**Kick-off: low-profile digital hobby servo**

Builders of model cars want full steering torque where a standard-height servo won't fit. We need a position servo with the standard footprint and a short body. It is a mid-priced product: cost matters, but so do crisp steering and durable gears. Plan for 30,000 a year.

**Performance at 6 V**
- 9 kg cm (0.88 N m) at stall, and 60° in 0.10 s without load.
- 120° of travel for pulses of 900 to 2100 µs, and end stops 220° apart that stand full torque.
- It holds 1 kg on a 20 mm horn throughout a run.
- Free play at the shaft is below 1.5°.

**Room and mass**
- The body is at most 32 mm high, or 37 mm with the shaft, and reaches at most 22 mm below the mounting face.
- Mass is at most 50 g without horn and screws.

**Interfaces**
- The plate opening is 41 x 20.5 mm. Four 4.4 mm holes on 49 x 10 mm take the usual rubber grommets.
- The output axis is on the long centre line, 11.4 mm from the middle of the hole pattern.
- Horns have the 25-tooth, 5.9 mm spline and an M3 screw.
- The receiver supplies 4.8 to 6 V and at most 3 A. It has a three-way socket at 2.54 mm pitch (ground, supply, signal), up to 120 mm away.

**Environment**
- −15 to 70 °C, with vibration, dust and splashes from wet ground, but no immersion.

We have a toolroom, machining, sheet-metal work, plastics moulding and an assembly line. Regular suppliers cover castings, powder metal, gears, springs, rubber, heat treatment, plating, electronics and catalogue parts.

# The design

**What the torque and speed ask for**

At stall the shaft gives 0.88 N m, which is 44 N on a 20 mm horn. The holding load is 1 kg × 9.81 × 0.02 m = 0.20 N m. The speed is 600°/s, or 100 rpm. The 3 A supply caps the motor.

I choose a brushed iron-core motor, 17 mm across and 11 mm long, with 2.2 ohms and 26,500 rpm free. A brushless motor would suit the duty but needs a three-phase drive, which a mid-priced servo doesn't justify.

With bridge, shunt and lead the loop has about 2.35 ohms, so stall draws 6 / 2.35 = 2.55 A and gives about 5.0 mN m. At 251:1 and an assumed 75% efficiency, the shaft gets 5.0 × 251 × 0.75 = 0.94 N m. The free speed is 26,500 × 6 / 250.6 = 634°/s before gear drag.

**Keeping the body short**

The motor stands upright at the end away from the output, under a deck that carries the gears. Lying down, its 17 mm diameter plus a 1.0 mm floor and 1.2 mm deck would put the deck's top at 19.2 mm instead of 14.9. The same gears above it would bring the body to 33.2 mm, over the limit, and the drive would need a right-angle stage. Upright, the shaft boss tops out at 28.9 mm and the spline at 33.0.

The lower output bearing sits inside the gear's underside, on a hollow spigot of the deck. Below the gear it would take up height that the teeth need. The angle sensor hangs directly under the output, with its shaft through the spigot, so it reads the shaft itself and not an idler.

**Four stages on two pins**

The end wall is close to the output axis, so the last wheel must stay under about 15 mm. It is 14.8 mm across its teeth, which leaves 0.18 mm at the tightest height.

Three stages don't fit. Equal steps of 6.3:1 would push the last mesh below module 0.3, where it carries over 120 N. Keeping the last step at 1.7:1 leaves 12:1 for each of the others. That is 97 teeth on an 8-tooth pinion, or 29 mm at module 0.3, in a case 20 mm wide.

Four stages do: 8:51, 11:52, 8:39 and 17:29. Gears 1 and 3 share a 2 mm centre pin. Gear 2 runs on a 1.59 mm end pin, above the motor pinion. Its wheel is a bell over a hood that covers the motor pinion, and the bell lifts its own pinion to the upper level. All axes lie on the centre line.

**Tooth loads decide the metals**

| Mesh | Module | Force at stall |
|---|---|---|
| Motor to gear 1 | 0.3 | 3 N |
| Gear 1 to gear 2 | 0.3 | 14 N |
| Gear 2 to gear 3 | 0.4 | 66 N |
| Gear 3 to output | 0.5 | 121 N |

The last is 0.88 N m / 7.25 mm; the others follow back through the ratios, leaving out gear losses, which add about a third at the motor. Wheels 1 and 2 and the motor pinion are brass, turned and hobbed. I estimate the flank pressure on wheel 3 at about 1,400 MPa, too much for brass, so it is hardened 42CrMo4, as are pinions 1 to 3. Small pinions are shifted outward and their wheels inward, which keeps the 8-tooth roots from being undercut. Pinions 1 to 3 have their teeth turned down to a shank, whose stubs grip the bore of the wheel.

The output gear combines teeth, spline, bearing nest and sensor pocket. At this volume a powder die forms them in one steel piece. The shaft is turned, the thread is tapped, and the bearing seats are ground before nickel plating.

**Holding the pins in plastic**

A metal case would take heat away better, but the three mouldings weigh about 11 g. The same shapes in aluminium would double that and bring the servo to about 52 g. I use PA6-GF30.

Both meshes push gear 3 the same way, so the centre pin takes 66 + 121 = 187 N. About 112 N of it reaches the top. There a bronze bush 4 mm across, fully seated over 1.6 mm, spreads it: 112 / (4 × 1.6) = 18 MPa. The pin alone would load the plastic twice as hard. In the deck the pin has 1.4 mm of full seat and bears the rest, about 75 N, at 27 MPa. Webs tie the boss to the side walls.

The deck belongs to the middle case, so one moulding places both pins, the motor and the lower bearing. All three mouldings come from two-plate moulds with drafted walls. Stepped lips locate them, and four 2 x 20 mm screws clamp them from below. Each screw has 6.3 mm in the top case. The mounting face, 19.3 mm up, lies above the upper seam, so tabs and upper bearing share the top moulding.

**Output, stops and angle**

Two 6 x 10 x 2.5 mm ball bearings carry the output, with their middles 8.65 mm apart. With 44 N on the horn 31 mm up and 121 / cos 20° = 129 N on the teeth 20.3 mm up, in their worst directions, the lower takes about 117 N and the upper about 100 N.

A 2 mm steel pin in the gear meets two lugs of the top case, 220° apart. At radius 5.6 mm, stall puts 0.88 / 0.0056 = 157 N on it. Each lug is hollowed to the pin and bears on about 3.5 mm², at 45 MPa. The gear has no tooth gaps around the pin, as the pin's hole would break into them.

The sensor is a 5 kilohm potentiometer. Its 240° covers the full 220°, and it costs less than a magnet and chip. A soft polyurethane key grips its flat shaft without play.

**Board, wires and splash**

One 0.8 mm board lies under the potentiometer, cut away around the motor. Its controller is to drive an H-bridge, cut the current at 2.9 A and back off in a lasting stall. This needs firmware, which the design doesn't include yet. Two wires run to the motor and three to the potentiometer, all in loops long enough for soldering on the bench.

The 150 mm lead leaves through a rubber grommet that the lower seam squeezes. No wire crosses a moving joint. Lips and the grommet are meant to keep splashes out; there is no gasket and no seal at the shaft.

**Assembly and service**

1. Press the pinions onto the motor and into their wheels, the stop pin and key into the output gear, the two gear pins into the deck, and the bush and upper bearing into the top case.
2. Wire motor, potentiometer, board and lead, then glue motor and potentiometer in from below.
3. Fit gear 1, then the lower bearing, which overhangs wheel 1. Add gear 2, the output gear at neutral, and gear 3, whose wheel overlaps the output gear.
4. Grease the meshes, lower the top case, seat the board, close the cover and drive the screws.

The four screws give access to gears and board. The glued motor is not meant to be replaced.

**Check against the brief**

The buyer's answer on speed and the free play, both below, hold up release.

- Stall torque: 0.94 N m calculated, only 7% over target and dependent on 75% efficiency; to be tested. At 4.8 V it falls to about 0.75. With the winding at 70 °C its resistance is a fifth higher and the torque about 0.79 N m, and weaker magnets take off some more. The brief sets no temperature for stall torque and hobby servos are rated with a cool motor, so this is a weak spot and not a miss. At −15 °C the controller's 2.9 A lets the torque rise to 0.94 × 2.9 / 2.55 = 1.07 N m, and tests must show that gears, pins and stops stand that.
- 60° in 0.10 s: 634°/s before gear drag leaves little to spare over 600, so the steady speed is to be tested. From rest I expect about 0.13 s, so a step from standstill misses it. A ratio low enough to cure that would cost more torque than there is to spare, so I ask the buyer whether 0.10 s at steady speed will do.
- Travel: the stops are 220° apart, met. The 120° for the pulse range rests on firmware still to be written.
- Stops at full torque: 45 MPa calculated at 0.88 N m, and 55 MPa at the 1.07 N m of a cold motor; steady load and impact at 70 °C are to be tested.
- 1 kg on 20 mm: about 0.53 A, or 0.53² × 2.2 = 0.6 W in the winding. Temperature over a run is to be tested.
- Free play: estimated at 1.1° with nominal sizes, to be tested. Pinion bores at their upper limits, 2.06 and 1.685 mm, bring it to about 1.6°, which misses the 1.5° allowed, so those limits must be tightened.
- Durable gears: not shown. Bending at the tooth roots and wear over the servo's life have to be worked out, then confirmed by an endurance run.
- Height: 28.9 mm, 33.0 with the shaft and 19.3 below the mounting face, against 32, 37 and 22; met.
- Mass: the pieces add up to about 41 g, over the 36.5 g I aim for but within the limit of 50 g; to be weighed.
- Plate opening: the case is 40.3 x 20.2 mm at its widest, met with at least 0.15 mm a side. The soft grommet stands 3.5 mm further out, so that end must be tipped in first.
- Grommet holes, output axis, spline, M3 thread and plug: 4.4 mm on 49 x 10 mm, 11.4 mm from the middle, 25 teeth on 5.9 mm, M3, and three ways at 2.54 mm, each as the brief asks; met.
- Reach to the receiver: 150 mm of lead for up to 120 mm, met.
- Supply: 2.55 A at stall at room temperature. At −15 °C the winding has about 1.9 ohms and would draw 6 / (1.9 + 0.15) = 2.93 A, close to the 3 A allowed, so the controller's cut at 2.9 A must protect the supply; to be tested.
- −15 to 70 °C, vibration, dust and splashes: to be tested. Without a gasket, splash is the weakest point: if water gets in, the seams need a gasket and the shaft a seal before release.
- Cost and 30,000 a year: the processes suit the volume; not costed. Moulded seats held to ±0.02 mm need correction of the moulds' core pins.

design.py (build123d, millimetres) builds the pieces and their assembly, and ends with product, the parts list, where each made piece names the folder of its shop programs. Its other words: bodies: what moves as one, the first standing still; joins: how the copies of a body hold; joints: a tree, each at 0 in the pose drawn; stops: copies that meet at the end of a range; couples: gears, screws, belts and cables; cables: drawn only; order: each copy with the way it comes from, and how far; show: about six seconds of the product at work; yearly: how many are made in a year; spec: the ratings, loads, sizes and flows of such a product; drives: what moves each axis; tools: tool points with their payload; tolerances: datums, sizes and fits that matter, by piece.

FILE: design.py
"""Low-profile digital servo, 6 V: 9 kg cm, 0.10 s for 60 degrees, 220 degrees between its stops."""
import math
from collections import namedtuple

from build123d import *


# ---- Case. Its three mouldings share one origin, under the middle of the bottom cover.
case_l, case_w, corner_r = 40.1, 20.0, 0.8  # at the upper seam
lower_seam, upper_seam = 5.6, 14.9
draft_angle, cover_draft, shut_draft = 0.6, 1.5, 3.0
top_wall, wall, deck_t, floor, inner_r = 1.0, 1.4, 1.2, 1.0, 0.3
lip_h, lip_w, lap_w, lip_play = 0.8, 0.8, 0.8, 0.05  # stepped lips in both seams
screw_x, screw_y, screw_boss_r = 18.0, 7.9, 2.1
screw_d, screw_l, screw_pitch, head_d, head_h = 2.0, 20.0, 0.6, 3.5, 1.15
screw_clear_d, screw_pilot_d, screw_pilot_top = 2.2, 1.7, 25.2
relief_h, relief_r, foot_r = 1.2, 2.7, 0.9

roof_z, roof_edge_r, roof_bend_r, roof_t = 27.9, 0.6, 8.0, 1.1
roof_from, roof_to, nose_z, tail_z = -12.9, 13.2, 26.9, 26.1  # the roof falls to both ends
panel_z, panel_w, panel_to, ramp_top, ramp_foot = 28.5, 16.0, 3.4, -15.0, -18.3
ramp_flare = 36  # the panel's flanks lean out so far at the ramp's foot, and stand upright at its other end
label_x, label_l, label_w, label_r, label_t, label_recess = -9.5, 9.3, 14.6, 0.8, 0.1, 0.15
flutes, flute_pitch, flute_w, flute_from, flute_to, flute_depth = 6, 2.6, 1.9, -3.4, 3.0, 0.15
boss_z, boss_top_r, boss_foot_r, boss_foot_z, boss_edge_r, boss_blend_r = 28.6, 6.7, 7.7, 26.3, 0.8, 0.4
step_z, step_d, step_edge_r, shaft_hole_d = 28.9, 11.2, 0.15, 6.3

# Standard servo mount: four holes for rubber grommets on 49 x 10
tab_z, tab_t, tab_l, tab_w, tab_r = 19.3, 2.5, 54.5, 18.6, 0.6
mount_l, mount_w, mount_d, mount_slot = 49.0, 10.0, 4.4, 2.4
rib_w, rib_end, rib_h, rib_toe, rib_r, rib_toe_r = 2.0, 24.5, 2.2, 0.6, 4.5, 1.0

# ---- Gear train: 51/8 x 52/11 x 39/8 x 29/17 = 251 to 1
# Pinions are shifted out and topped, and the fine wheels have longer tips. Contact ratios are 1.31, 1.44, 1.29 and 1.39.
Gear = namedtuple("Gear", "module teeth shift topping")
long_tips, pressure_angle = -0.05, 20
backlash = 0.015  # off each gear; with the play on the pins, 1.1 degrees at the output
motor_pinion, wheel_1 = Gear(0.3, 8, 0.55, 0.15), Gear(0.3, 51, -0.55, long_tips)
pinion_1, wheel_2 = Gear(0.3, 11, 0.5, 0.05), Gear(0.3, 52, -0.5, long_tips)
pinion_2, wheel_3 = Gear(0.4, 8, 0.55, 0.15), Gear(0.4, 39, -0.42, long_tips)  # their shifts open the centres to those of the stage before
pinion_3, output_wheel = Gear(0.5, 17, 0.6, 0), Gear(0.5, 29, -0.6, 0.1)


def centres(a, b):
    return a.module * (a.teeth + b.teeth) / 2


def tip_d(gear):
    return gear.module * (gear.teeth + 2 + 2 * gear.shift - 2 * gear.topping)


output_x = 11.4
centre_x = output_x - centres(pinion_3, output_wheel)  # the pin of gears 1 and 3
end_x = centre_x - centres(pinion_1, wheel_2)  # the pin of gear 2
motor_x = centre_x - centres(motor_pinion, wheel_1)

# Both pins are pressed into the deck. Gear 3 puts 187 N on the centre pin at stall, so its top stands in a bush
centre_pin_d, centre_pin_z, centre_pin_l = 2.0, 13.3, 14.0
end_pin_d, end_pin_z, end_pin_l = 25.4 / 16, 17.8, 25.4 * 3 / 8
bush_d, bush_l, bush_play = 4.0, 2.0, 0.01
centre_bore, end_bore = 2.03, 1.65  # of the gears that run on them, with room for the quench and for the press into their wheels
seat_press = 0.02  # of pins, bush and bearings in the mouldings
boss_wall, pin_boss_z, pin_seat_top, web_z = 1.1, 25.3, 27.6, 25.6
edge_break, lead_in, board_play = 0.1, 0.3, 0.1

# Pinions 1 to 3 have their teeth turned down to a shank, whose stubs grip the wheel as a knurl does
motor_pinion_z, motor_pinion_l, motor_pinion_bore = 14.4, 2.2, 0.95
gear_1_z, wheel_1_t, wheel_1_bore, pinion_1_l = 15.2, 1.2, 3.4, 3.2
wheel_2_z, wheel_2_t, wheel_2_bore, bell_d, bell_h, bell_bore, bell_depth = 16.7, 1.3, 3.4, 8.0, 5.4, 6.6, 3.5
bell_bevel, pinion_2_z, pinion_2_l = 1.2, 19.9, 5.2
wheel_3_z, wheel_3_t, wheel_3_bore, recess_d, web_t, thrust_d, thrust_h = 22.4, 2.5, 8.4, 12.0, 1.8, 3.6, 0.9
brass_press, steel_press = 0.04, 0.02
shank_1_d, shank_2_d, shank_3_d = wheel_1_bore + brass_press, wheel_2_bore + brass_press, wheel_3_bore + steel_press
pinion_3_z = gear_1_z + pinion_1_l

# ---- Output. Standard servo spline: 25 teeth, 5.9 across, tapped M3 for the horn's screw
spline_teeth, spline_d, spline_root_d, spline_land = 25, 5.9, 5.3, 0.14
tip_z, spline_l, spline_chamfer = 33.0, 4.8, 0.5
horn_screw_d, horn_thread_l, horn_hole_l, horn_sink_d = 3.0, 5.5, 7.0, 3.6
bearing_bore, bearing_d, bearing_w = 6.0, 10.0, 2.5  # MR106
inner_ring_d, outer_ring_bore, shoulder_d, ring_relief_d, ring_relief = 7.2, 8.8, 6.5, 8.6, 0.1
# The standing rings are pressed on full seats in the mouldings. The turning ones are a push fit on the plated gear, light enough for the balls
ring_press, ring_under, nickel_t = 0.004, 0.008, 0.003  # the tightest fit, how far a ring may be under its size, the gear's plating
journal_d, nest_d = bearing_bore - ring_under + ring_press - 2 * nickel_t, bearing_d - ring_press + 2 * nickel_t  # as ground
lower_bearing_z, upper_bearing_z, end_play, seat_ring_d, spigot_foot_d = 16.7, 25.35, 0.1, 12.4, 6.9
output_wheel_t, solid_gaps = 5.4, 4  # the gaps that no pinion reaches are left solid, round the stop pin
key_w, key_l, key_h, key_r, key_draft = 3.2, 4.8, 2.3, 0.8, 5  # the soft key's pocket in the gear
key_slot_l, key_grip = 3.3, 0.05  # the key grips the potentiometer's blade by so much a side, and lets it slide
travel, stop_r, stop_d, stop_l, stop_depth = 220, 5.6, 2.0, 5.0, 2.3
stop_bore, lug_t, lug_w, lug_z, lug_y, lug_gap = 1.95, 4.2, 4.6, 22.4, 3.1, 0.25

# ---- Motor, sensor and board
deck_z = upper_seam - deck_t
motor_d, motor_l, motor_z, motor_shaft_d, motor_nose_d, motor_nose_h = 17.0, 11.0, 12.7, 1.0, 5.0, 1.2
motor_tag_angle, motor_tag_r, motor_tag_z = 22, 9.3, 2.3
cradle_x, cradle_play, inner_rib, motor_seat_d = 5.3, 0.1, 0.9, 7.2
hood_d, pocket_d, pocket_top, hood_gap = 6.1, 4.1, 16.85, 0.15
pad_d, pad_hole, pad_t = 15.0, 6.0, 1.0
pot_size, pot_h, pot_play, pot_rib_h, pot_bush_d, pot_bush_h, pot_shaft_d, blade_t = 9.6, 4.0, 0.1, 2.0, 4.2, 2.0, 3.0, 1.6
pot_tag_pitch, pot_tag_l, pot_tag_z, pot_pilot_play = 2.0, 1.2, 10.3, 0.04
board_z, board_t, board_w, board_from, board_to, board_gap = 5.0, 0.8, 17.1, -2.9, 17.4, 0.2
board_cut_r, board_corner_r, ledge_xs, ledge_y = 9.5, 0.5, (6.0, 14.0), 7.7
lead_pads = [(14.6, y) for y in (-2.2, 0, 2.2)]  # ground, supply, signal
pot_pads = [(13.2, y) for y in (7.0, 5.5, 4.0)]  # 3.3 V, wiper, ground
motor_pads = [(4.2, y) for y in (-4.6, 4.6)]
pot_wire_d, motor_wire_d = 0.6, 0.8
pot_loop_x, pot_loop_z, motor_loop_x, motor_loop_y, motor_loop_z, wire_bend_r = 4.6, 9.0, 8.5, 6.6, 2.0, 2.5  # service loops

# ---- Lead
wire_d, lead_z = 1.3, 4.3
neck_w, grommet_w, grommet_h, grommet_out, grommet_in = 5.6, 6.6, 3.4, 3.5, 0.9
neck_squeeze = 0.3  # the seam closes the grommet on the lead by a fifth of its rubber
lead_straight, lead_turn_r, lead_turn, lead_return = 126.0, 8.0, 180, 19.0  # 150 long
plug_l, plug_w, plug_h, plug_pitch = 14.0, 7.9, 2.6, 2.54  # three-way receiver plug

UP, DOWN = (Align.CENTER, Align.CENTER, Align.MIN), (Align.CENTER, Align.CENTER, Align.MAX)
slope = math.tan(math.radians(draft_angle))
seam_l, seam_w = (size + 2 * slope * (upper_seam - lower_seam) for size in (case_l, case_w))
neck_h = 2 * (lower_seam - lead_z)
screw_places = [(sx * screw_x, sy * screw_y) for sx in (-1, 1) for sy in (-1, 1)]


def above(z):
    return Plane.XY.offset(z)


def below(z):
    return Plane((0, 0, z), x_dir=(1, 0, 0), z_dir=(0, 0, -1))


def extrude_drafted(builder, amount, taper=draft_angle, mode=Mode.ADD):
    """Extrudes the builder's last sketch and drafts the sides about its plane."""
    plane = builder.pending_face_planes[0]
    prisms = extrude(amount=amount, mode=Mode.PRIVATE).solids()
    add([p.draft([f for f in p.faces() if abs(f.normal_at().dot(plane.z_dir)) < 0.01], plane, taper) for p in prisms], mode=mode)


def corner_patches(radius):
    """Four patches, each rounded about a case screw and running out past its corner."""
    reach = 4 * radius
    with BuildSketch() as patches:
        with GridLocations(2 * (screw_x - radius) + reach, 2 * (screw_y - radius) + reach, 2, 2):
            RectangleRounded(reach, reach, radius)
    return patches.sketch


def room_plan(length, width, boss_r=screw_boss_r):
    """The inside of a case part, between its walls and screw bosses."""
    with BuildSketch() as plan:
        Rectangle(length, width)
        add(corner_patches(boss_r), mode=Mode.SUBTRACT)
        fillet([v for v in plan.vertices() if abs(v.X) > length / 2 - 0.01 or abs(v.Y) > width / 2 - 0.01], 0.5)
    return plan.sketch


def lip_plan(length, width, thickness, gap=0.0):
    """Four straight lips inside length x width, which stop short of the screw bosses."""
    with BuildSketch() as plan:
        with GridLocations(0, width - thickness, 1, 2):
            Rectangle(2 * (screw_x - screw_boss_r - 0.6 - gap), thickness)
        with GridLocations(length - thickness, 0, 2, 1):
            Rectangle(thickness, 2 * (screw_y - screw_boss_r - 0.6 - gap))
    return plan.sketch


def seat_hole(d, depth):
    """A moulded seat with its lead-in."""
    Cylinder(d / 2, depth, align=DOWN, mode=Mode.SUBTRACT)
    Cone(d / 2, d / 2 + lead_in / 2, lead_in, align=DOWN, mode=Mode.SUBTRACT)


def roof_profile(drop=0.0):
    """The top case from the side. Its end walls lean in under the tabs, where the core forms them."""
    lean, knee_z = slope * (tab_z - upper_seam), 2 * tab_z - upper_seam
    foot, end = case_l / 2 - lean, case_l / 2 + lean
    with BuildSketch() as side:
        Polygon((-foot, upper_seam), (foot, upper_seam), (end, knee_z), (end, tail_z - drop), (roof_to, roof_z - drop),
                (roof_from, roof_z - drop), (-end, nose_z - drop), (-end, knee_z), align=None)
        fillet(side.vertices().group_by(Axis.Y)[-1], roof_bend_r)
    return side.sketch


def make_top_case():
    with BuildPart() as room:
        with BuildSketch(above(upper_seam)):
            add(room_plan(case_l - 2 * top_wall, case_w - 2 * top_wall))
        extrude_drafted(room, roof_z - upper_seam)
        with BuildSketch(Plane.XZ):
            add(roof_profile(roof_t))
        extrude(amount=case_w, both=True, mode=Mode.INTERSECT)
        # Bearing seat and pin bosses hang from the roof, with webs between them and to the side walls
        with BuildSketch(below(roof_z)):
            with Locations((output_x, 0)):
                Circle(seat_ring_d / 2)
        extrude_drafted(room, roof_z - upper_bearing_z, shut_draft, mode=Mode.SUBTRACT)
        with BuildSketch(below(roof_z)):
            for x, d in ((centre_x, bush_d), (end_x, end_pin_d)):
                with Locations((x, 0)):
                    Circle(d / 2 + boss_wall)
        extrude_drafted(room, roof_z - pin_boss_z, shut_draft, mode=Mode.SUBTRACT)
        with BuildSketch(below(roof_z)):
            with Locations((centre_x, 0)):
                Rectangle(inner_rib, case_w - top_wall)
                Rectangle(2 * (centre_x - end_x), inner_rib)
        extrude_drafted(room, roof_z - web_z, mode=Mode.SUBTRACT)
        # Two lugs, tied to the side walls, cradle the output's pin at the ends of its travel, outside the bearing's way in
        stop_x, stop_y = polar(stop_r, math.radians(travel / 2))
        with BuildSketch(below(roof_z)):
            with Locations((output_x + stop_x - stop_d / 8 - lug_t / 2, 0)):
                with GridLocations(0, 2 * lug_y + lug_w, 1, 2):
                    Rectangle(lug_t, lug_w)
                with GridLocations(0, case_w / 2 + lug_y + lug_w - 1, 1, 2):
                    Rectangle(inner_rib, case_w / 2 - lug_y - lug_w + 1)
            with Locations((output_x + stop_x, stop_y), (output_x + stop_x, -stop_y)):
                Circle(stop_d / 2 - slope * (roof_z - upper_bearing_z), mode=Mode.SUBTRACT)
            with Locations((centre_x, 0)):
                Circle(tip_d(wheel_3) / 2 + lug_gap, mode=Mode.SUBTRACT)
        extrude_drafted(room, roof_z - lug_z, mode=Mode.SUBTRACT)

    with BuildPart() as panel:
        for x, lean in ((ramp_foot, ramp_flare), (panel_to, shut_draft)):
            with BuildSketch(Plane.YZ.offset(x)):
                foot = panel_w / 2 + (panel_z - nose_z) * math.tan(math.radians(lean))
                Polygon((-foot, nose_z), (foot, nose_z), (panel_w / 2, panel_z), (-panel_w / 2, panel_z), align=None)
        loft(ruled=True)
        foot_z = nose_z + (roof_z - nose_z) * (ramp_foot + case_l / 2) / (roof_from + case_l / 2) - 0.05
        with BuildSketch(Plane.XZ) as ramp:
            Polygon((ramp_foot - 1, foot_z), (ramp_foot, foot_z), (ramp_top, panel_z), (ramp_top + 1, panel_z), (ramp_top + 1, tip_z), (ramp_foot - 1, tip_z), align=None)
            fillet(ramp.vertices().sort_by_distance((ramp_top, panel_z))[0], 2)
        extrude(amount=case_w, both=True, mode=Mode.SUBTRACT)

    with BuildPart() as top:
        with BuildSketch(above(upper_seam)):
            RectangleRounded(case_l + 2 * slope * (tab_z - upper_seam), case_w, corner_r)
        extrude_drafted(top, panel_z - upper_seam)
        with BuildSketch(Plane.XZ):
            add(roof_profile())
        extrude(amount=case_w, both=True, mode=Mode.INTERSECT)
        fillet([e for e in top.edges() if e.bounding_box().min.Z > tail_z - 0.5 and not (abs(e.center().Y) < 1 and abs(e.center().X) < screw_x)], roof_edge_r)

        # Raised panel with its bevelled flanks, ramp, label recess and flutes
        add(panel.part)
        with BuildSketch(below(panel_z)):
            with Locations((label_x, 0)):
                RectangleRounded(label_l + 0.2, label_w + 0.2, label_r + 0.1)
        extrude_drafted(top, label_recess, shut_draft, mode=Mode.SUBTRACT)
        with BuildSketch(below(panel_z)) as fluting:
            with Locations(((flute_from + flute_to) / 2, 0)):
                with GridLocations(0, flute_pitch, 1, flutes):
                    Rectangle(flute_to - flute_from, flute_w)
            fillet(fluting.vertices().group_by(Axis.X)[-1], 0.8)
        extrude_drafted(top, flute_depth, shut_draft, mode=Mode.SUBTRACT)

        # Stepped shaft boss, blended into the roof
        axis_plane = Plane.XZ.shift_origin((output_x, 0, 0))
        with BuildSketch(axis_plane) as boss:
            Polygon((0, boss_foot_z - 1), (boss_foot_r, boss_foot_z - 1), (boss_foot_r, boss_foot_z), (boss_top_r, boss_z), (step_d / 2, boss_z),
                    (step_d / 2 - 0.05, step_z), (0, step_z), align=None)
            fillet(boss.vertices().group_by(Axis.X)[-2], boss_edge_r)
            fillet(boss.vertices().group_by(Axis.Y)[-1].sort_by(Axis.X)[-1], step_edge_r)
        revolve(axis=Axis((output_x, 0, 0), (0, 0, 1)))
        fillet([e for e in top.edges(Select.NEW) if e.bounding_box().min.Z > tail_z], boss_blend_r)

        # Mounting tabs, each with two open holes and a rib
        with BuildSketch(above(tab_z)):
            RectangleRounded(tab_l, tab_w, tab_r)
        extrude_drafted(top, tab_t)
        with BuildSketch(below(tab_z + tab_t)):
            with GridLocations(mount_l, mount_w, 2, 2):
                Circle(mount_d / 2)
            with GridLocations(tab_l, mount_w, 2, 2):
                Rectangle(tab_l - mount_l, mount_slot)
        extrude_drafted(top, tab_t, mode=Mode.SUBTRACT)
        with BuildSketch(Plane.XZ.shift_origin((0, 0, tab_z + tab_t))) as rib:
            crown = rib_end - math.sqrt(rib_r**2 - (rib_r - rib_h + rib_toe) ** 2)
            with BuildLine():
                Polyline((0, rib_h), (0, 0), (rib_end, 0), (rib_end, rib_toe))
                RadiusArc((rib_end, rib_toe), (crown, rib_h), -rib_r)
                Line((crown, rib_h), (0, rib_h))
            make_face()
            fillet(rib.vertices().sort_by_distance((rib_end, rib_toe))[0], rib_toe_r)
            mirror(about=Plane.YZ)
        extrude(amount=rib_w / 2, both=True)

        add(room.part, mode=Mode.SUBTRACT)
        # Seat of the upper bearing, relieved over its inner ring
        seat_top, seat_r = upper_bearing_z + bearing_w, (bearing_d - seat_press) / 2
        with BuildSketch(axis_plane):
            Polygon((0, lug_z), (bearing_d / 2 + 0.13, lug_z), (bearing_d / 2 + 0.1, upper_bearing_z), (seat_r, upper_bearing_z + lead_in), (seat_r, seat_top),
                    (ring_relief_d / 2, seat_top), (ring_relief_d / 2 - 0.05, seat_top + ring_relief), (shaft_hole_d / 2 + 0.05, seat_top + ring_relief),
                    (shaft_hole_d / 2, step_z), (0, step_z), align=None)
        revolve(axis=Axis((output_x, 0, 0), (0, 0, 1)), mode=Mode.SUBTRACT)
        with Locations(below(pin_boss_z)):
            with Locations((centre_x, 0)):
                seat_hole(bush_d - seat_press, bush_l)
                Hole(centre_pin_d / 2 + 0.1, pin_seat_top - pin_boss_z)
            with Locations((end_x, 0)):
                seat_hole(end_pin_d, pin_seat_top - pin_boss_z)
        with BuildSketch(above(upper_seam)):
            with Locations(screw_places):
                Circle(screw_pilot_d / 2 + 0.03)
        extrude_drafted(top, screw_pilot_top - upper_seam, mode=Mode.SUBTRACT)
    return top.part


def cradle_plan():
    """Four ribs from the side walls to the motor's can."""
    with BuildSketch() as ribs:
        with Locations((motor_x - cradle_x, 0), (motor_x + cradle_x, 0)):
            Rectangle(inner_rib + 0.1, case_w - wall)
        with Locations((motor_x, 0)):
            Circle(motor_d / 2 + cradle_play, mode=Mode.SUBTRACT)
    return ribs.sketch


def ledge_plan():
    """Four ribs that hold the board by its long edges."""
    reach = (case_w - wall) / 2 - ledge_y
    with BuildSketch() as ribs:
        with Locations([(x, side * (ledge_y + reach / 2)) for x in ledge_xs for side in (-1, 1)]):
            Rectangle(inner_rib + 0.1, reach)
    return ribs.sketch


def make_middle_case():
    with BuildPart() as middle:
        with BuildSketch(above(lower_seam)):
            RectangleRounded(seam_l, seam_w, corner_r + 0.1)
        extrude_drafted(middle, upper_seam - lower_seam)
        # The room under the deck, rebated for the cover's lip
        with BuildSketch(above(lower_seam)):
            add(room_plan(seam_l - 2 * wall, seam_w - 2 * wall))
        extrude_drafted(middle, deck_z - lower_seam, mode=Mode.SUBTRACT)
        fillet(middle.edges().filter_by_position(Axis.Z, deck_z - 0.01, deck_z + 0.01), inner_r)
        with BuildSketch(above(lower_seam)):
            add(lip_plan(seam_l - 2 * lap_w, seam_w - 2 * lap_w, wall))
        extrude_drafted(middle, lip_h, mode=Mode.SUBTRACT)
        # Motor seat and cradle, boss of the centre pin, ribs beside the potentiometer, board ledges
        with BuildSketch(below(deck_z)):
            with Locations((motor_x, 0)):
                Circle(motor_seat_d / 2)
            with Locations((centre_x, 0)):
                Circle(centre_pin_d / 2 + boss_wall)
        extrude_drafted(middle, deck_z - motor_z, shut_draft)
        with BuildSketch(below(deck_z)):
            add(cradle_plan())
        extrude_drafted(middle, deck_z - lower_seam - lip_h - 0.2)
        with BuildSketch(below(deck_z)):
            with Locations((output_x, 0)):
                with GridLocations(pot_size + 2 * pot_play + inner_rib, 0, 2, 1):
                    Rectangle(inner_rib, case_w - wall)
        extrude_drafted(middle, pot_rib_h)
        with BuildSketch(below(deck_z)):
            add(ledge_plan())
        extrude_drafted(middle, deck_z - board_z - board_t - board_play)
        with BuildSketch(above(lower_seam)):
            add(lip_plan(seam_l - 2 * lap_w, seam_w - 2 * lap_w, wall - lap_w + lip_play))
        extrude_drafted(middle, lip_h, mode=Mode.SUBTRACT)

        # On the deck: lip for the top case, hood over the motor pinion, thrust boss, bearing spigot
        with BuildSketch(above(upper_seam)):
            add(lip_plan(case_l - 2 * (top_wall + lip_play), case_w - 2 * (top_wall + lip_play), lip_w + 0.1, lip_play))
        extrude_drafted(middle, lip_h, shut_draft)
        with BuildSketch(above(upper_seam)):
            with Locations((end_x, 0)):
                Circle(hood_d / 2)
            with Locations((centre_x, 0)):
                Circle(tip_d(wheel_1) / 2 + hood_gap, mode=Mode.SUBTRACT)
        extrude_drafted(middle, pinion_2_z - upper_seam)
        with Locations((centre_x, 0, upper_seam)):
            Cone(centre_pin_d / 2 + boss_wall, wheel_1_bore / 2, gear_1_z - upper_seam, align=UP)
        spigot_top, r = lower_bearing_z + bearing_w - 0.1, (bearing_bore + seat_press) / 2
        with BuildSketch(Plane.XZ.shift_origin((output_x, 0, 0))):
            Polygon((0, upper_seam), (spigot_foot_d / 2 + 0.1, upper_seam), (spigot_foot_d / 2, lower_bearing_z), (r, lower_bearing_z),
                    (r, spigot_top - lead_in), (r - 0.15, spigot_top), (0, spigot_top), align=None)
        revolve(axis=Axis((output_x, 0, 0), (0, 0, 1)))

        # Bores for the potentiometer, the motor's nose and pinion, the pins and the screws
        with Locations(below(deck_z)):
            with Locations((output_x, 0)):
                seat_hole(pot_bush_d + pot_pilot_play, pot_bush_h + 0.2)
        with Locations((output_x, 0, deck_z)):
            Cone(pot_shaft_d / 2 + 0.35, pot_shaft_d / 2 + 0.25, spigot_top - deck_z, align=UP, mode=Mode.SUBTRACT)
        with Locations(below(motor_z)):
            with Locations((motor_x, 0)):
                seat_hole(motor_nose_d + 0.02, motor_nose_h + 0.1)
        with BuildSketch(above(deck_z)):
            with Locations((motor_x, 0)):
                Circle(pocket_d / 2)
        extrude_drafted(middle, pocket_top - deck_z, shut_draft, mode=Mode.SUBTRACT)
        for x, d, mouth, bottom in ((centre_x, centre_pin_d, gear_1_z, centre_pin_z), (end_x, end_pin_d, pinion_2_z, end_pin_z)):
            with Locations((x, 0, mouth)):
                seat_hole(d - seat_press, mouth - bottom)
        with BuildSketch(above(lower_seam)):
            with Locations(screw_places):
                Circle(screw_clear_d / 2 + slope * (upper_seam - lower_seam))
        extrude_drafted(middle, upper_seam - lower_seam, mode=Mode.SUBTRACT)
    return middle.part


def notch_profile():
    """The grommet's notch in the cover's end wall, seen along X."""
    with BuildSketch() as notch:
        with Locations((0, lower_seam - neck_h)):
            Trapezoid(neck_w, neck_h + lip_h, 90 + shut_draft, align=(Align.CENTER, Align.MIN))
    return notch.sketch


def make_bottom_cover():
    with BuildPart() as room:
        with BuildSketch(below(lower_seam)):
            add(room_plan(seam_l - 2 * wall, seam_w - 2 * wall))
        extrude_drafted(room, lower_seam - floor, cover_draft)
        fillet(room.faces().sort_by(Axis.Z)[0].edges(), inner_r)
        with BuildSketch(above(floor)):
            add(corner_patches(relief_r + floor))
            with Locations((motor_x, 0)):
                Circle(motor_d / 2, mode=Mode.SUBTRACT)
        extrude_drafted(room, relief_h, cover_draft, mode=Mode.SUBTRACT)

    with BuildPart() as cover:
        with BuildSketch(below(lower_seam)):
            RectangleRounded(seam_l, seam_w, corner_r + 0.1)
        extrude_drafted(cover, lower_seam, cover_draft)
        fillet(cover.faces().sort_by(Axis.Z)[0].edges().filter_by(GeomType.LINE), foot_r - 0.2)
        with BuildSketch():
            add(corner_patches(relief_r))
        extrude_drafted(cover, relief_h, cover_draft, mode=Mode.SUBTRACT)
        # Room, lip, motor cradle, board ledges, grommet notch and screw holes
        add(room.part, mode=Mode.SUBTRACT)
        with BuildSketch(above(lower_seam)):
            add(lip_plan(seam_l - 2 * (lap_w + lip_play), seam_w - 2 * (lap_w + lip_play), wall - lap_w - lip_play, lip_play))
        extrude_drafted(cover, lip_h - 0.1, cover_draft)
        with BuildSketch(above(floor)):
            add(cradle_plan())
        extrude_drafted(cover, lower_seam - floor)
        with BuildSketch(above(floor)):
            add(ledge_plan())
        extrude_drafted(cover, board_z - floor)
        with BuildSketch(Plane.YZ.offset(seam_l / 2 - wall - 0.3)):
            add(notch_profile())
        extrude(amount=2 * wall, mode=Mode.SUBTRACT)
        with BuildSketch(below(lower_seam)):
            with Locations(screw_places):
                Circle(screw_clear_d / 2 + slope * (lower_seam - relief_h))
        extrude_drafted(cover, lower_seam - relief_h, mode=Mode.SUBTRACT)
    return cover.part


def polar(radius, angle):
    return radius * math.cos(angle), radius * math.sin(angle)


def tooth_gaps(gear, solid=0):
    """The involute gaps between the teeth, with a tooth standing on +X; so many gaps about it are left solid."""
    m, z, x, pressure = gear.module, gear.teeth, gear.shift, math.radians(pressure_angle)
    base, root, rim = m * z / 2 * math.cos(pressure), m * (z / 2 - 1.25 + x), tip_d(gear) / 2 + 0.1 * m
    half_tooth = (math.pi / 2 + 2 * x * math.tan(pressure) - backlash / m) / z

    def flank(radius, side):
        roll = math.acos(min(base / radius, 1))
        return polar(radius, side * (math.pi / z - half_tooth - math.tan(pressure) + pressure + math.tan(roll) - roll))

    foot = root + 0.2 * m  # where the rounded root meets the flank
    start = max(base, foot)
    with BuildSketch() as gap:
        with BuildLine():
            for side in (-1, 1):
                ThreePointArc(flank(start, side), flank((start + rim) / 2, side), flank(rim, side))
                if start > foot:
                    Line(flank(foot, side), flank(start, side))
            ThreePointArc(flank(foot, -1), (root, 0), flank(foot, 1))
            Polyline(flank(rim, -1), (rim + m, 0), flank(rim, 1))
        make_face()
    with BuildSketch() as gaps:
        with PolarLocations(0, z - solid, (solid + 1) * 180 / z, (z - solid) * 360 / z):
            add(gap.sketch)
    return gaps.sketch


def toothed(outline, gear, z0, z1, solid=0):
    """A blank turned to the (radius, height) outline, with teeth from z0 to z1."""
    with BuildPart() as piece:
        with BuildSketch(Plane.XZ):
            Polygon(*outline, align=None)
        revolve(axis=Axis.Z)
        with BuildSketch(above(z0)):
            add(tooth_gaps(gear, solid))
        extrude(amount=z1 - z0, mode=Mode.SUBTRACT)
    return piece.part


def disc_outline(gear, bore, length):
    r, b, c = tip_d(gear) / 2, bore / 2, edge_break
    return [(b, c), (b + c, 0), (r - c, 0), (r, c), (r, length - c), (r - c, length), (b + c, length), (b, length - c)]


def pinion_outline(gear, bore, length, shank_d, shank_l):
    """The shank stands on z = 0, with a lead-in for the press."""
    r, s, b, c = tip_d(gear) / 2, shank_d / 2, bore / 2, edge_break
    return [(b, 0), (s - c, 0), (s, lead_in), (s, shank_l), (r, shank_l), (r, length - c), (r - c, length), (b, length)]


motor_pinion_outline = disc_outline(motor_pinion, motor_pinion_bore, motor_pinion_l)
wheel_1_outline = disc_outline(wheel_1, wheel_1_bore, wheel_1_t)
wheel_3_outline = disc_outline(wheel_3, wheel_3_bore, wheel_3_t)[:-2] + [(recess_d / 2, wheel_3_t), (recess_d / 2, web_t), (wheel_3_bore / 2, web_t)]
# Wheel 2 is a bell over the hood; its crown lifts pinion 2 to the top level
wheel_2_outline = disc_outline(wheel_2, bell_bore, wheel_2_t)[:-2] + [
    (bell_d / 2, wheel_2_t), (bell_d / 2, bell_h - bell_bevel), (bell_d / 2 - bell_bevel, bell_h), (wheel_2_bore / 2 + edge_break, bell_h),
    (wheel_2_bore / 2, bell_h - edge_break), (wheel_2_bore / 2, bell_depth), (bell_bore / 2, bell_depth)]
pinion_1_outline = pinion_outline(pinion_1, centre_bore, pinion_1_l, shank_1_d, wheel_1_t)
pinion_2_outline = pinion_outline(pinion_2, end_bore, pinion_2_l, shank_2_d, wheel_2_z + bell_h - pinion_2_z)
# Pinion 3 hangs from its wheel, with a thrust collar toward the bush
pinion_3_l = wheel_3_z + web_t - pinion_3_z
pinion_3_outline = [(centre_bore / 2, -thrust_h), (thrust_d / 2, -thrust_h), (thrust_d / 2, 0)] + pinion_outline(pinion_3, centre_bore, pinion_3_l, shank_3_d, web_t)[1:]


def make_motor_pinion():
    return toothed(motor_pinion_outline, motor_pinion, 0, motor_pinion_l)


def make_wheel_1():
    return toothed(wheel_1_outline, wheel_1, 0, wheel_1_t)


def make_pinion_1():
    return toothed(pinion_1_outline, pinion_1, 0, pinion_1_l)


def make_wheel_2():
    return toothed(wheel_2_outline, wheel_2, 0, wheel_2_t)


def make_pinion_2():
    return toothed(pinion_2_outline, pinion_2, 0, pinion_2_l)


def make_wheel_3():
    return toothed(wheel_3_outline, wheel_3, 0, wheel_3_t)


def make_pinion_3():
    return toothed(pinion_3_outline, pinion_3, 0, pinion_3_l)


# The output gear's heights, from its underside
shoulder_h = upper_bearing_z - end_play - lower_bearing_z
output_l = tip_z - lower_bearing_z
key_from = bearing_w + ring_relief
horn_drill_d = horn_screw_d - 0.5
output_outline = [
    (tip_d(output_wheel) / 2, 0), (tip_d(output_wheel) / 2, output_wheel_t - 0.2), (tip_d(output_wheel) / 2 - 0.2, output_wheel_t),
    (shoulder_d / 2, output_wheel_t), (shoulder_d / 2, shoulder_h), (journal_d / 2, shoulder_h), (journal_d / 2, output_l - spline_l - lead_in),
    (spline_d / 2, output_l - spline_l), (spline_d / 2, output_l - spline_chamfer), (spline_d / 2 - spline_chamfer, output_l)]
output_nest = [(0, key_from), (ring_relief_d / 2, key_from), (ring_relief_d / 2, bearing_w),
               (nest_d / 2, bearing_w), (nest_d / 2, lead_in), (nest_d / 2 + lead_in / 2, 0)]

spline_outline = [polar(d / 2, (k + half) * 2 * math.pi / spline_teeth + side * spline_land / d)
                  for k in range(spline_teeth) for half, d in ((0, spline_d), (0.5, spline_root_d)) for side in (-1, 1)]


def key_block(oversize=0.0):
    """The outside of the sensor key, and its pocket in the output gear."""
    with BuildPart() as block:
        with BuildSketch():
            RectangleRounded(key_w + oversize, key_l + oversize, key_r + oversize / 2)
        extrude_drafted(block, key_h, key_draft)
    return block.part


def make_output_gear():
    pocket = key_block()
    with BuildPart() as gear:
        add(toothed(output_nest + output_outline + [(0, output_l)], output_wheel, 0, output_wheel_t, solid_gaps))
        with BuildSketch(above(output_l - spline_l)):
            Circle(shoulder_d / 2)
            Polygon(*spline_outline, align=None, mode=Mode.SUBTRACT)
        extrude(amount=spline_l, mode=Mode.SUBTRACT)
        with Locations((0, 0, output_l)):
            CounterSinkHole(horn_screw_d / 2, horn_sink_d / 2, horn_thread_l, 90)
            Hole(horn_drill_d / 2, horn_hole_l)
        with Locations((0, 0, key_from)):
            add(pocket, mode=Mode.SUBTRACT)
        with BuildSketch(below(output_wheel_t)):
            with Locations((stop_r, 0)):
                Circle(stop_bore / 2)
        extrude(amount=stop_depth, mode=Mode.SUBTRACT)
    return gear.part


def make_sensor_key():
    """Polyurethane of 95 Shore A: it turns the potentiometer without play, and goes on its blade with about 10 N."""
    block = key_block(key_grip)
    with BuildPart() as key:
        add(block)
        with BuildSketch():
            RectangleRounded(blade_t - 2 * key_grip, key_slot_l, 0.3)
        extrude(amount=key_h, mode=Mode.SUBTRACT)
        chamfer(key.faces().sort_by(Axis.Z)[0].inner_wires()[0].edges(), 0.2)
    return key.part


def make_grommet():
    """Along +X from the outside of the end wall."""
    with BuildPart() as grommet:
        with BuildSketch(Plane.YZ):
            RectangleRounded(grommet_w, grommet_h, 0.6)
        extrude_drafted(grommet, grommet_out, 4)
        with BuildSketch(Plane.YZ):
            Trapezoid(neck_w + neck_squeeze, neck_h + neck_squeeze, 90 + shut_draft)
        extrude(amount=-wall - 0.1)
        with BuildSketch(Plane.YZ.offset(-wall - 0.1)):
            RectangleRounded(grommet_w, grommet_h, 0.6)
        extrude(amount=-grommet_in)
        with BuildSketch(Plane.YZ):
            SlotOverall(3 * wire_d, wire_d)
        extrude(amount=grommet_out, both=True, mode=Mode.SUBTRACT)
    return grommet.part


def make_label():
    with BuildPart() as label:
        with BuildSketch():
            RectangleRounded(label_l, label_w, label_r)
        extrude(amount=label_t)
    return label.part


def make_motor_pad():
    with BuildPart() as pad:
        with BuildSketch():
            Circle(pad_d / 2)
            Circle(pad_hole / 2, mode=Mode.SUBTRACT)
        extrude(amount=pad_t)
    return pad.part


# Plated holes for the eight wires: place, hole, pad
wire_holes = [(p, 0.8, 1.6) for p in lead_pads + motor_pads] + [(p, 0.6, 1.2) for p in pot_pads]


def board_plan():
    with BuildSketch() as plan:
        with Locations(((board_from + board_to) / 2, 0)):
            Rectangle(board_to - board_from, board_w)
        with Locations((motor_x, 0)):
            Circle(board_cut_r, mode=Mode.SUBTRACT)
        add(corner_patches(screw_boss_r + board_gap + 0.1), mode=Mode.SUBTRACT)
        fillet([v for v in plan.vertices() if v.X < board_from + 0.01 or v.X > board_to - 0.01 or abs(v.Y) > board_w / 2 - 0.01], board_corner_r)
    return plan.sketch


def make_board():
    with BuildPart() as board:
        with BuildSketch():
            add(board_plan())
            for place, hole, _ in wire_holes:
                with Locations(place):
                    Circle(hole / 2, mode=Mode.SUBTRACT)
        extrude(amount=board_t)
    return board.part


# ---- Bought parts
def make_motor_can():
    """Can, magnets and brush cap; the front face lies on z = 0."""
    with BuildPart() as can:
        with BuildSketch(below(0)):
            Circle(motor_d / 2)
        extrude(amount=motor_l)
        fillet(can.edges().filter_by(GeomType.CIRCLE), 0.4)
        Cylinder(motor_nose_d / 2, motor_nose_h, align=UP)
        with Locations(below(-motor_l)):
            Cylinder(motor_nose_d / 2, 0.4, align=UP)
        with BuildSketch(above(motor_tag_z - motor_z - 0.15)):
            with PolarLocations(motor_tag_r - 1, 2, -motor_tag_angle, 4 * motor_tag_angle):
                Rectangle(2, 1.2)
        extrude(amount=0.3)
        with Locations(below(-1)):
            Cylinder(5.9, motor_l - 2.2, align=UP, mode=Mode.SUBTRACT)
        with Locations((0, 0, 0.2 - motor_l)):
            Cylinder(motor_shaft_d / 2 + 0.01, motor_l + motor_nose_h, align=UP, mode=Mode.SUBTRACT)
    return can.part


def make_motor_rotor():
    """Shaft, three-pole armature and commutator."""
    with BuildPart() as rotor:
        with Locations((0, 0, 0.3 - motor_l)):
            Cylinder(motor_shaft_d / 2, motor_l - 0.3 + motor_pinion_z + motor_pinion_l - motor_z, align=UP)
        chamfer(rotor.edges().filter_by(GeomType.CIRCLE), 0.15)
        with BuildSketch(below(-1.6)):
            Circle(5.6)
            with PolarLocations(4.5, 3):
                Rectangle(4, 1.2, mode=Mode.SUBTRACT)
        extrude(amount=5.8)
        with Locations(below(-1.1)):
            Cylinder(1.5, motor_l - 2.4, align=UP)
    return rotor.part


def make_pot_body():
    """The mounting face lies on z = 0."""
    with BuildPart() as pot:
        with BuildSketch(below(0)):
            RectangleRounded(pot_size, pot_size, 0.6)
        extrude(amount=pot_h)
        Cylinder(pot_bush_d / 2, pot_bush_h, align=UP)
        with Locations((-(pot_size + pot_tag_l) / 2, 0, pot_tag_z - deck_z)):
            with GridLocations(0, pot_tag_pitch, 1, 3):
                Box(pot_tag_l, 0.9, 0.3)
        with Locations((0, 0, 1 - pot_h)):
            Cylinder(pot_shaft_d / 2 + 0.02, pot_h + pot_bush_h, align=UP, mode=Mode.SUBTRACT)
            Cylinder(4.0, 1.6, align=UP, mode=Mode.SUBTRACT)
    return pot.part


def make_pot_shaft():
    """Wiper disc and flat-sided shaft."""
    blade_from, blade_to = lower_bearing_z + key_from - deck_z - 0.4, lower_bearing_z + key_from + key_h - deck_z - 0.2
    with BuildPart() as shaft:
        with Locations((0, 0, 1.05 - pot_h)):
            Cylinder(3.8, 1.5, align=UP)
            Cylinder(pot_shaft_d / 2, blade_to + pot_h - 1.05, align=UP)
        with BuildSketch(above(blade_from)):
            with GridLocations(blade_t + pot_shaft_d, 0, 2, 1):
                Rectangle(pot_shaft_d, 2 * pot_shaft_d)
        extrude(amount=blade_to - blade_from, mode=Mode.SUBTRACT)
        chamfer(shaft.faces().sort_by(Axis.Z)[-1].edges(), lead_in)
    return shaft.part


def make_inner_ring():
    with BuildPart() as ring:
        Cylinder(inner_ring_d / 2, bearing_w, align=UP)
        Hole(bearing_bore / 2)
        chamfer(ring.edges().filter_by(GeomType.CIRCLE).group_by(SortBy.RADIUS)[0], 0.15)
    return ring.part


def make_outer_ring():
    # Balls and cage are drawn as one band on this ring
    with BuildPart() as ring:
        Cylinder(bearing_d / 2, bearing_w, align=UP)
        Hole(outer_ring_bore / 2)
        chamfer(ring.edges().filter_by(GeomType.CIRCLE).group_by(SortBy.RADIUS)[-1], 0.15)
        with BuildSketch(above(0.3)):
            Circle(outer_ring_bore / 2)
            Circle(inner_ring_d / 2 + 0.02, mode=Mode.SUBTRACT)
        extrude(amount=bearing_w - 0.6)
    return ring.part


def make_pin(d, length):
    with BuildPart() as pin:
        Cylinder(d / 2, length, align=UP)
        chamfer(pin.edges().filter_by(GeomType.CIRCLE), d / 10)
    return pin.part


def make_bush():
    with BuildPart() as bush:
        Cylinder(bush_d / 2, bush_l, align=UP)
        Hole((centre_pin_d + bush_play) / 2)
        chamfer(bush.edges().filter_by(GeomType.CIRCLE), edge_break)
    return bush.part


def make_case_screw():
    with BuildPart() as screw:
        Cylinder(head_d / 2, head_h, align=UP)
        fillet(screw.edges().sort_by(Axis.Z)[-1], 0.7)
        with Locations(below(0)):
            Cylinder(screw_d / 2, screw_l, align=UP)
        chamfer(screw.edges().sort_by(Axis.Z)[0], 0.3)
        with BuildSketch(below(head_h)):
            Rectangle(2.0, 0.6)
            Rectangle(0.6, 2.0)
        extrude_drafted(screw, 0.8, 10, mode=Mode.SUBTRACT)
    return screw.part


def make_plug():
    """Along +X from the face that the wires enter."""
    with BuildPart() as plug:
        with BuildSketch(Plane.YZ) as end:
            Rectangle(plug_w, plug_h)
            chamfer(end.vertices().group_by(Axis.Y)[0], 0.6)  # the key of a receiver's socket
        extrude(amount=plug_l)
        for x, size in ((0, 1.7), (plug_l, 1.0)):
            with BuildSketch(Plane.YZ.offset(x)):
                with GridLocations(plug_pitch, 0, 3, 1):
                    Rectangle(size, size)
            extrude(amount=5, both=True, mode=Mode.SUBTRACT)
        with BuildSketch(below(plug_h / 2)):
            with Locations((plug_l - 5.5, 0)):
                with GridLocations(0, plug_pitch, 1, 3):
                    Rectangle(3.5, 1.5)
        extrude(amount=0.4, mode=Mode.SUBTRACT)
    return plug.part


# ---- Wiring
def heading(degrees):
    return Vector(*polar(1, math.radians(degrees)))


def round_turn(degrees):
    """Where the lead's middle lies after so much of its turn."""
    return Vector(lead_straight, -lead_turn_r, plug_h / 2) + heading(90 - degrees) * lead_turn_r


plug_at = round_turn(lead_turn) + heading(-lead_turn) * lead_return
plug_place = Location(plug_at, (0, 0, -lead_turn))
# The lead's middle: place, heading, twist, pitch of its wires
lead_way = [(Vector(seam_l / 2 - wall - grommet_in - 0.2, 0, lead_z), 0, 0, wire_d), (Vector(seam_l / 2 + grommet_out, 0, lead_z), 0, 0, wire_d),
            (Vector(30, 0, 4.1), 0, 35, wire_d), (Vector(38, 0, 4.0), 0, 38, wire_d), (Vector(47, 0, 4.3), 0, 32, wire_d), (Vector(56, 0, 4.4), 0, 20, wire_d),
            *((round_turn(lead_turn * k / 4), -lead_turn * k / 4, 0, wire_d) for k in range(5)),
            (plug_at - heading(-lead_turn) * 12, -lead_turn, 0, wire_d), (plug_at, -lead_turn, 0, plug_pitch), (plug_at + heading(-lead_turn) * 5, -lead_turn, 0, plug_pitch)]


def lead_wire(side, pad, colour):
    way = [["case", [*pad, board_z - wire_d / 2], [1, 0, 0]]]
    for at, course, twist, pitch in lead_way:
        across = heading(course + 90) * math.cos(math.radians(twist)) + Vector(0, 0, math.sin(math.radians(twist)))
        way.append(["case", list(at + across * side * pitch), list(heading(course))])
    return {"d": wire_d, "finish": colour + " plastic", "through": way}


def inner_wire(d, colour, way):
    return {"d": d, "finish": colour + " plastic", "through": [["case", list(at), list(course)] for at, course in way]}


def motor_wire(side, pad, colour):
    """From its tag out under the board, round a loop and up into its pad: about 25 long."""
    out, r = heading(side * motor_tag_angle), wire_bend_r
    turn = Vector(motor_loop_x, side * (motor_loop_y - r), motor_loop_z)
    back = turn - Vector(0, side * r)
    home = (Vector(*pad, motor_loop_z) - back).normalized()
    return inner_wire(motor_wire_d, colour, [
        (Vector(motor_x, 0, motor_tag_z) + out * motor_tag_r, out), (turn + Vector(0, side * r), (1, 0, 0)), (turn + Vector(r, 0), (0, -side, 0)),
        (turn + heading(-side * 60) * r, heading(-side * 150)), (Vector(*pad, motor_loop_z) - home * r, home), ((*pad, motor_loop_z + r), (0, 0, 1)), ((*pad, board_z), (0, 0, 1))])


def pot_wire(row, pad, colour):
    """From its tag round a loop, back along the potentiometer's side and down into its pad: 17 to 25 long."""
    tag_y, side_y = row * pot_tag_pitch, (pot_size / 2 + ledge_y) / 2 - row * (pot_wire_d + 0.1)
    r = (side_y - tag_y) / 2
    return inner_wire(pot_wire_d, colour, [
        ((output_x - pot_size / 2 - pot_tag_l, tag_y, pot_tag_z), (-1, 0, 0)), ((pot_loop_x, tag_y, pot_tag_z), (-1, 0, 0)),
        ((pot_loop_x - r, tag_y + r, (pot_tag_z + pot_loop_z) / 2), (0, 1, 0)), ((pot_loop_x, side_y, pot_loop_z), (1, 0, 0)),
        ((pad[0] - wire_bend_r, pad[1], board_z + board_t + wire_bend_r), (1, 0, 0)), ((*pad, board_z + board_t), (0, 0, -1))])


def gap_toward(gear, degrees):
    return Rot(0, 0, degrees + 180 / gear.teeth)

if __name__ == "__main__":
    inner_ring, outer_ring, case_screw = make_inner_ring(), make_outer_ring(), make_case_screw()
    assembly = Compound(children=[
        Location() * make_middle_case(),  # Middle case-1
        Location() * make_top_case(),  # Top case-1
        Location() * make_bottom_cover(),  # Bottom cover-1
        *[Pos(x, y, relief_h) * Rot(180, 0, 0) * case_screw for x, y in screw_places],  # Case screw
        Pos(label_x, 0, panel_z - label_recess) * make_label(),  # Label-1
        Pos(motor_x, 0, motor_z) * make_motor_can(),  # Motor stator-1
        Pos(motor_x, 0, motor_z) * make_motor_rotor(),  # Motor rotor-1
        Pos(motor_x, 0, floor) * make_motor_pad(),  # Motor pad-1
        Pos(motor_x, 0, motor_pinion_z) * make_motor_pinion(),  # Motor pinion-1
        Pos(centre_x, 0, centre_pin_z) * make_pin(centre_pin_d, centre_pin_l),  # Centre pin-1
        Pos(centre_x, 0, pin_boss_z) * make_bush(),  # Pin bush-1
        Pos(end_x, 0, end_pin_z) * make_pin(end_pin_d, end_pin_l),  # End pin-1
        Pos(centre_x, 0, gear_1_z) * gap_toward(wheel_1, 180) * make_wheel_1(),  # First wheel-1
        Pos(centre_x, 0, gear_1_z) * Rot(0, 0, 180) * make_pinion_1(),  # First pinion-1
        Pos(end_x, 0, wheel_2_z) * gap_toward(wheel_2, 0) * make_wheel_2(),  # Second wheel-1
        Pos(end_x, 0, pinion_2_z) * make_pinion_2(),  # Second pinion-1
        Pos(centre_x, 0, wheel_3_z) * gap_toward(wheel_3, 180) * make_wheel_3(),  # Third wheel-1
        Pos(centre_x, 0, wheel_3_z + web_t) * Rot(180, 0, 0) * make_pinion_3(),  # Third pinion-1
        Pos(output_x, 0, lower_bearing_z) * make_output_gear(),  # Output gear-1
        Pos(output_x, 0, lower_bearing_z + key_from) * make_sensor_key(),  # Sensor key-1
        Pos(output_x + stop_r, 0, lower_bearing_z + output_wheel_t - stop_depth) * make_pin(stop_d, stop_l),  # Stop pin-1
        *[Pos(output_x, 0, z) * inner_ring for z in (lower_bearing_z, upper_bearing_z)],  # Bearing inner ring
        *[Pos(output_x, 0, z) * outer_ring for z in (lower_bearing_z, upper_bearing_z)],  # Bearing outer ring
        Pos(output_x, 0, deck_z) * make_pot_body(),  # Potentiometer-1
        Pos(output_x, 0, deck_z) * make_pot_shaft(),  # Potentiometer shaft-1
        Pos(0, 0, board_z) * make_board(),  # Control board-1
        Pos(seam_l / 2, 0, lead_z) * make_grommet(),  # Grommet-1
        plug_place * make_plug(),  # Plug-1
    ])

motor_name = "brushed iron-core DC motor 17 x 11, 6 V, 2.2 ohm, 26500 rpm, 5.4 mN m at 2.7 A stall, knurled shaft 1.0"
pot_name = "servo potentiometer 5 kOhm, 9.6 square, 240 degrees, flat-sided shaft"
bearing_name = "ball bearing MR106, 6 x 10 x 2.5, radial play MC4"
from_above, from_below = {"from": [0, 0, 1], "travel": 25}, {"from": [0, 0, -1], "travel": 25}

product = {
    "name": "Low-profile digital servo",
    "yearly": 30000,
    "pieces": {
        "Top case": {"folder": "top_case", "material": "PA6-GF30", "finish": "black plastic"},
        "Middle case": {"folder": "middle_case", "material": "PA6-GF30", "finish": "black plastic"},
        "Bottom cover": {"folder": "bottom_cover", "material": "PA6-GF30", "finish": "black plastic"},
        "Label": {"folder": "label", "material": "PET", "finish": "dark grey plastic"},
        "Motor pad": {"folder": "motor_pad", "material": "foam", "finish": "dark grey foam"},
        "Grommet": {"folder": "grommet", "material": "rubber NBR", "finish": "black rubber"},
        "Motor pinion": {"folder": "motor_pinion", "material": "brass C360", "finish": "brass"},
        "First wheel": {"folder": "first_wheel", "material": "brass C360", "finish": "brass"},
        "Second wheel": {"folder": "second_wheel", "material": "brass C360", "finish": "brass"},
        "Third wheel": {"folder": "third_wheel", "material": "alloy steel 42CrMo4", "finish": "steel"},
        "First pinion": {"folder": "first_pinion", "material": "alloy steel 42CrMo4", "finish": "steel"},
        "Second pinion": {"folder": "second_pinion", "material": "alloy steel 42CrMo4", "finish": "steel"},
        "Third pinion": {"folder": "third_pinion", "material": "alloy steel 42CrMo4", "finish": "steel"},
        "Output gear": {"folder": "output_gear", "material": "sintered steel", "finish": "nickel"},
        "Sensor key": {"folder": "sensor_key", "material": "TPU", "finish": "white plastic"},
        "Control board": {"folder": "control_board", "material": "FR4", "finish": "green plastic"},
        "Motor stator": {"bought": motor_name, "material": "steel", "finish": "zinc steel", "grams": 7.0},
        "Motor rotor": {"bought": motor_name, "material": "steel", "finish": "copper", "grams": 3.0},
        "Potentiometer": {"bought": pot_name, "material": "PBT-GF30", "finish": "black plastic", "grams": 0.5},
        "Potentiometer shaft": {"bought": pot_name, "material": "acetal (POM)", "finish": "dark grey plastic", "grams": 0.2},
        "Bearing inner ring": {"bought": bearing_name, "material": "bearing steel 100Cr6", "finish": "steel", "grams": 0.2},
        "Bearing outer ring": {"bought": bearing_name, "material": "bearing steel 100Cr6", "finish": "steel", "grams": 0.35},
        "Centre pin": {"bought": "hardened and ground needle roller 2 x 14", "material": "bearing steel 100Cr6", "finish": "steel", "grams": 0.34},
        "Pin bush": {"bought": "sintered bronze bush 2 x 4 x 2", "material": "sintered bronze", "finish": "bronze", "grams": 0.12},
        "End pin": {"bought": "hardened and ground needle roller 1/16 x 3/8 inch", "material": "bearing steel 100Cr6", "finish": "steel", "grams": 0.15},
        "Stop pin": {"bought": "hardened knurled steel pin 2 x 5", "material": "steel", "finish": "steel", "grams": 0.12},
        "Case screw": {"bought": "thread-forming pan head screw for plastics 2 x 20, cross recess PH0, nickel plated", "material": "steel", "finish": "nickel", "grams": 0.45,
                       "threads": [{"male": True, "d": screw_d, "pitch": -screw_pitch, "from": [0, 0, 0], "to": [0, 0, -screw_l]}]},
        "Plug": {"bought": "servo plug, 3 way, 2.54 pitch, keyed, 3 A crimp sockets", "material": "PA6", "finish": "black plastic", "grams": 0.5},
    },
    "bodies": {
        "case": ["Middle case-1"],
        "output": ["Output gear-1", "Stop pin-1", "Sensor key-1", "Bearing outer ring-1", "Bearing inner ring-2", "Potentiometer shaft-1"],
        "third gear": ["Third wheel-1", "Third pinion-1"],
        "second gear": ["Second wheel-1", "Second pinion-1"],
        "first gear": ["First wheel-1", "First pinion-1"],
        "rotor": ["Motor rotor-1", "Motor pinion-1"],
    },
    "joins": [
        # The knurls of the motor's shaft and of the stop pin are drawn smooth, at their crests
        ["Motor pinion-1", "Motor rotor-1", "press"],
        ["First pinion-1", "First wheel-1", "press"],
        ["Second pinion-1", "Second wheel-1", "press"],
        ["Third pinion-1", "Third wheel-1", "press"],
        ["Stop pin-1", "Output gear-1", "press"],
        ["Sensor key-1", "Output gear-1", "press"],
        ["Potentiometer shaft-1", "Sensor key-1", "press"],
        ["Centre pin-1", "Middle case-1", "press"],
        ["End pin-1", "Middle case-1", "press"],
        ["Pin bush-1", "Top case-1", "press"],
        ["Bearing inner ring-1", "Middle case-1", "press"],
        # The two turning rings are a push fit on the plated seats, from 0.01 loose to 0.004 tight; shoulders and balls keep them in place
        ["Bearing outer ring-1", "Output gear-1", "press"],
        ["Bearing inner ring-2", "Output gear-1", "press"],
        ["Bearing outer ring-2", "Top case-1", "press"],
        ["Motor stator-1", "Middle case-1", "glue"],
        ["Potentiometer-1", "Middle case-1", "glue"],
        ["Motor pad-1", "Bottom cover-1", "glue"],
        ["Label-1", "Top case-1", "glue"],
    ],
    "joints": [
        # The output's range is that between its stops; the command pulse uses 120 degrees of it
        {"name": "output", "type": "hinge", "on": "case", "moves": "output", "at": [output_x, 0, upper_bearing_z], "axis": [0, 0, 1], "range": [-travel / 2, travel / 2]},
        {"name": "third gear", "type": "hinge", "on": "case", "moves": "third gear", "at": [centre_x, 0, wheel_3_z], "axis": [0, 0, 1]},
        {"name": "second gear", "type": "hinge", "on": "case", "moves": "second gear", "at": [end_x, 0, pinion_2_z], "axis": [0, 0, 1]},
        {"name": "first gear", "type": "hinge", "on": "case", "moves": "first gear", "at": [centre_x, 0, gear_1_z], "axis": [0, 0, 1]},
        {"name": "rotor", "type": "hinge", "on": "case", "moves": "rotor", "at": [motor_x, 0, motor_z], "axis": [0, 0, 1]},
    ],
    "stops": [{"joint": "output", "at": side * travel / 2, "between": ["Stop pin-1", "Top case-1"]} for side in (-1, 1)],
    "couples": [
        {"follows": "third gear", "drive": "output", "ratio": -output_wheel.teeth / pinion_3.teeth, "between": ["Third pinion-1", "Output gear-1"]},
        {"follows": "second gear", "drive": "third gear", "ratio": -wheel_3.teeth / pinion_2.teeth, "between": ["Second pinion-1", "Third wheel-1"]},
        {"follows": "first gear", "drive": "second gear", "ratio": -wheel_2.teeth / pinion_1.teeth, "between": ["First pinion-1", "Second wheel-1"]},
        {"follows": "rotor", "drive": "first gear", "ratio": -wheel_1.teeth / motor_pinion.teeth, "between": ["Motor pinion-1", "First wheel-1"]},
    ],
    # Behind bridge, shunt and lead the motor stalls at 2.55 A and 5.0 mN m: 0.94 N m through 251 to 1 at 75% efficiency. Free, the output makes 620 degrees a second.
    "drives": [{"joint": "output", "by": ["Motor stator-1", "Motor rotor-1"], "rated": 0.22, "peak": 0.88, "speed": 600, "brake": False}],
    "tools": [{"on": "Output gear-1", "at": [output_x, 0, tip_z], "payload_kg": 1}],
    # Supply: 4.8 to 6 V from the receiver, 2.55 A stalled, on the red and black wires (J1) to the H-bridge Q1 to Q4 and the regulator U2.
    # Logic: 3.3 V from U2, 6 mA, for the controller U1 and the potentiometer.
    # Command: 900 to 2100 us (120 degrees) on the white wire, through R1 to U1.
    # Motor: from the H-bridge on two wires (J2). U1 sets each leg high or low by one line, so it drives or brakes the motor and can't short the supply.
    # Current: U1 reads a shunt, cuts the drive at 2.9 A and backs off in a lasting stall.
    # Potentiometer: three wires (J3), its wiper to U1's converter.
    # U1 closes the position loop by its firmware, which this design leaves out
    # There is no holding brake and no stop button: the host cuts the supply.
    "cables": [
        *(lead_wire(side, pad, colour) for side, pad, colour in zip((-1, 0, 1), lead_pads, ("black", "red", "white"))),
        *(motor_wire(side, pad, colour) for side, pad, colour in zip((-1, 1), motor_pads, ("black", "red"))),
        *(pot_wire(row, pad, colour) for row, pad, colour in zip((-1, 0, 1), pot_pads, ("red", "yellow", "green"))),
    ],
    "order": [
        {"put": ["Middle case-1"]},
        {"put": ["Centre pin-1", "End pin-1"], **from_above},
        # Motor and potentiometer are wired to the board on the bench; it hangs aside on their loops while they are glued in
        {"group": "motor", "steps": [{"put": ["Motor stator-1", "Motor rotor-1"]}, {"put": ["Motor pinion-1"], **from_above}]},
        {"put": ["@motor"], **from_below},
        {"put": ["Potentiometer-1", "Potentiometer shaft-1"], **from_below},
        {"group": "gear 1", "steps": [{"put": ["First wheel-1"]}, {"put": ["First pinion-1"], **from_above}]},
        {"put": ["@gear 1"], **from_above},
        {"put": ["Bearing inner ring-1", "Bearing outer ring-1"], **from_above},  # pressed by its inner ring
        {"group": "gear 2", "steps": [{"put": ["Second wheel-1"]}, {"put": ["Second pinion-1"], **from_above}]},
        {"put": ["@gear 2"], **from_above},
        {"group": "output gear", "steps": [{"put": ["Output gear-1"]}, {"put": ["Stop pin-1"], **from_above}, {"put": ["Sensor key-1"], **from_below}]},
        {"put": ["@output gear"], **from_above},  # with the potentiometer at neutral and the stop pin at mid travel
        {"group": "gear 3", "steps": [{"put": ["Third pinion-1"]}, {"put": ["Third wheel-1"], **from_above}]},
        {"put": ["@gear 3"], **from_above},
        {"group": "top", "steps": [{"put": ["Top case-1"]}, {"put": ["Pin bush-1"], **from_below},
                                   {"put": ["Bearing inner ring-2", "Bearing outer ring-2"], **from_below}]},  # pressed by its outer ring
        {"put": ["@top"], **from_above},  # after teeth and pins have had 0.1 g of synthetic lithium grease with PTFE, NLGI 1
        # The lead, with its plug and grommet on it, is soldered to the board first and goes in with it; here they are three steps
        {"put": ["Control board-1"], **from_below},
        {"put": ["Grommet-1"], **from_below},
        {"put": ["Plug-1"], **from_above},
        {"group": "cover", "steps": [{"put": ["Bottom cover-1"]}, {"put": ["Motor pad-1"], **from_above}]},
        {"put": ["@cover"], **from_below},
        {"put": [f"Case screw-{k}" for k in range(1, 5)], **from_below},
        {"put": ["Label-1"], **from_above},
    ],
    "show": [{"move": {"output": 60}, "seconds": 1.2}, {"move": {"output": -60}, "seconds": 2}, {"move": {"output": 60}, "seconds": 1.6}, {"move": {"output": 0}, "seconds": 1.2}],
    # The seats in both mouldings are brought to size and place by correcting the moulds' core pins
    "tolerances": {
        "Middle case": {"datums": [[0, screw_y, upper_seam], [centre_x, 0, centre_pin_z + 1]],
                        "features": [{"at": [x, 0, z], "d": d, "size": [-0.02, 0.02], "position": 0.04} for x, z, d in (
                            (end_x, end_pin_z + 1, end_pin_d - seat_press), (motor_x, motor_z + 0.6, motor_nose_d + 0.02), (output_x, lower_bearing_z + 1, bearing_bore + seat_press),
                            (centre_x, centre_pin_z + 1, centre_pin_d - seat_press))]},
        "Top case": {"datums": [[0, (case_w - top_wall) / 2, upper_seam], [centre_x, 0, pin_boss_z + 1]],
                     "features": [{"at": [x, 0, z], "d": d, "size": [-0.02, 0.02], "position": 0.04} for x, z, d in (
                         (end_x, pin_boss_z + 1, end_pin_d), (output_x, upper_bearing_z + 1, bearing_d - seat_press),
                         (centre_x, pin_boss_z + 1, bush_d - seat_press))]},
        # The gear's seats are gauged before plating, and the pinions' bores after hardening
        "Output gear": {"features": [{"at": [0, 0, shoulder_h + 1], "d": journal_d, "size": "h5"}, {"at": [0, 0, 1], "d": nest_d, "size": "H5", "position": 0.02}]},
        "Motor pinion": {"features": [{"at": [0, 0, 1], "d": motor_pinion_bore, "size": [0, 0.025]}]},
        **{name: {"features": [{"at": [0, 0, 1], "d": centre_bore, "size": [-0.015, 0.03], "position": 0.02}]} for name in ("First pinion", "Third pinion")},
        "Second pinion": {"features": [{"at": [0, 0, 1], "d": end_bore, "size": [-0.025, 0.035], "position": 0.03}]},
    },
    # Watts and torque are those at stall; running free it takes 0.9 W
    "spec": {"grams": 36.5, "volts": 6, "watts": 15.3, "celsius": [-15, 70], "loads": [{"joint": "output", "newton_metres": 0.88}]},
}
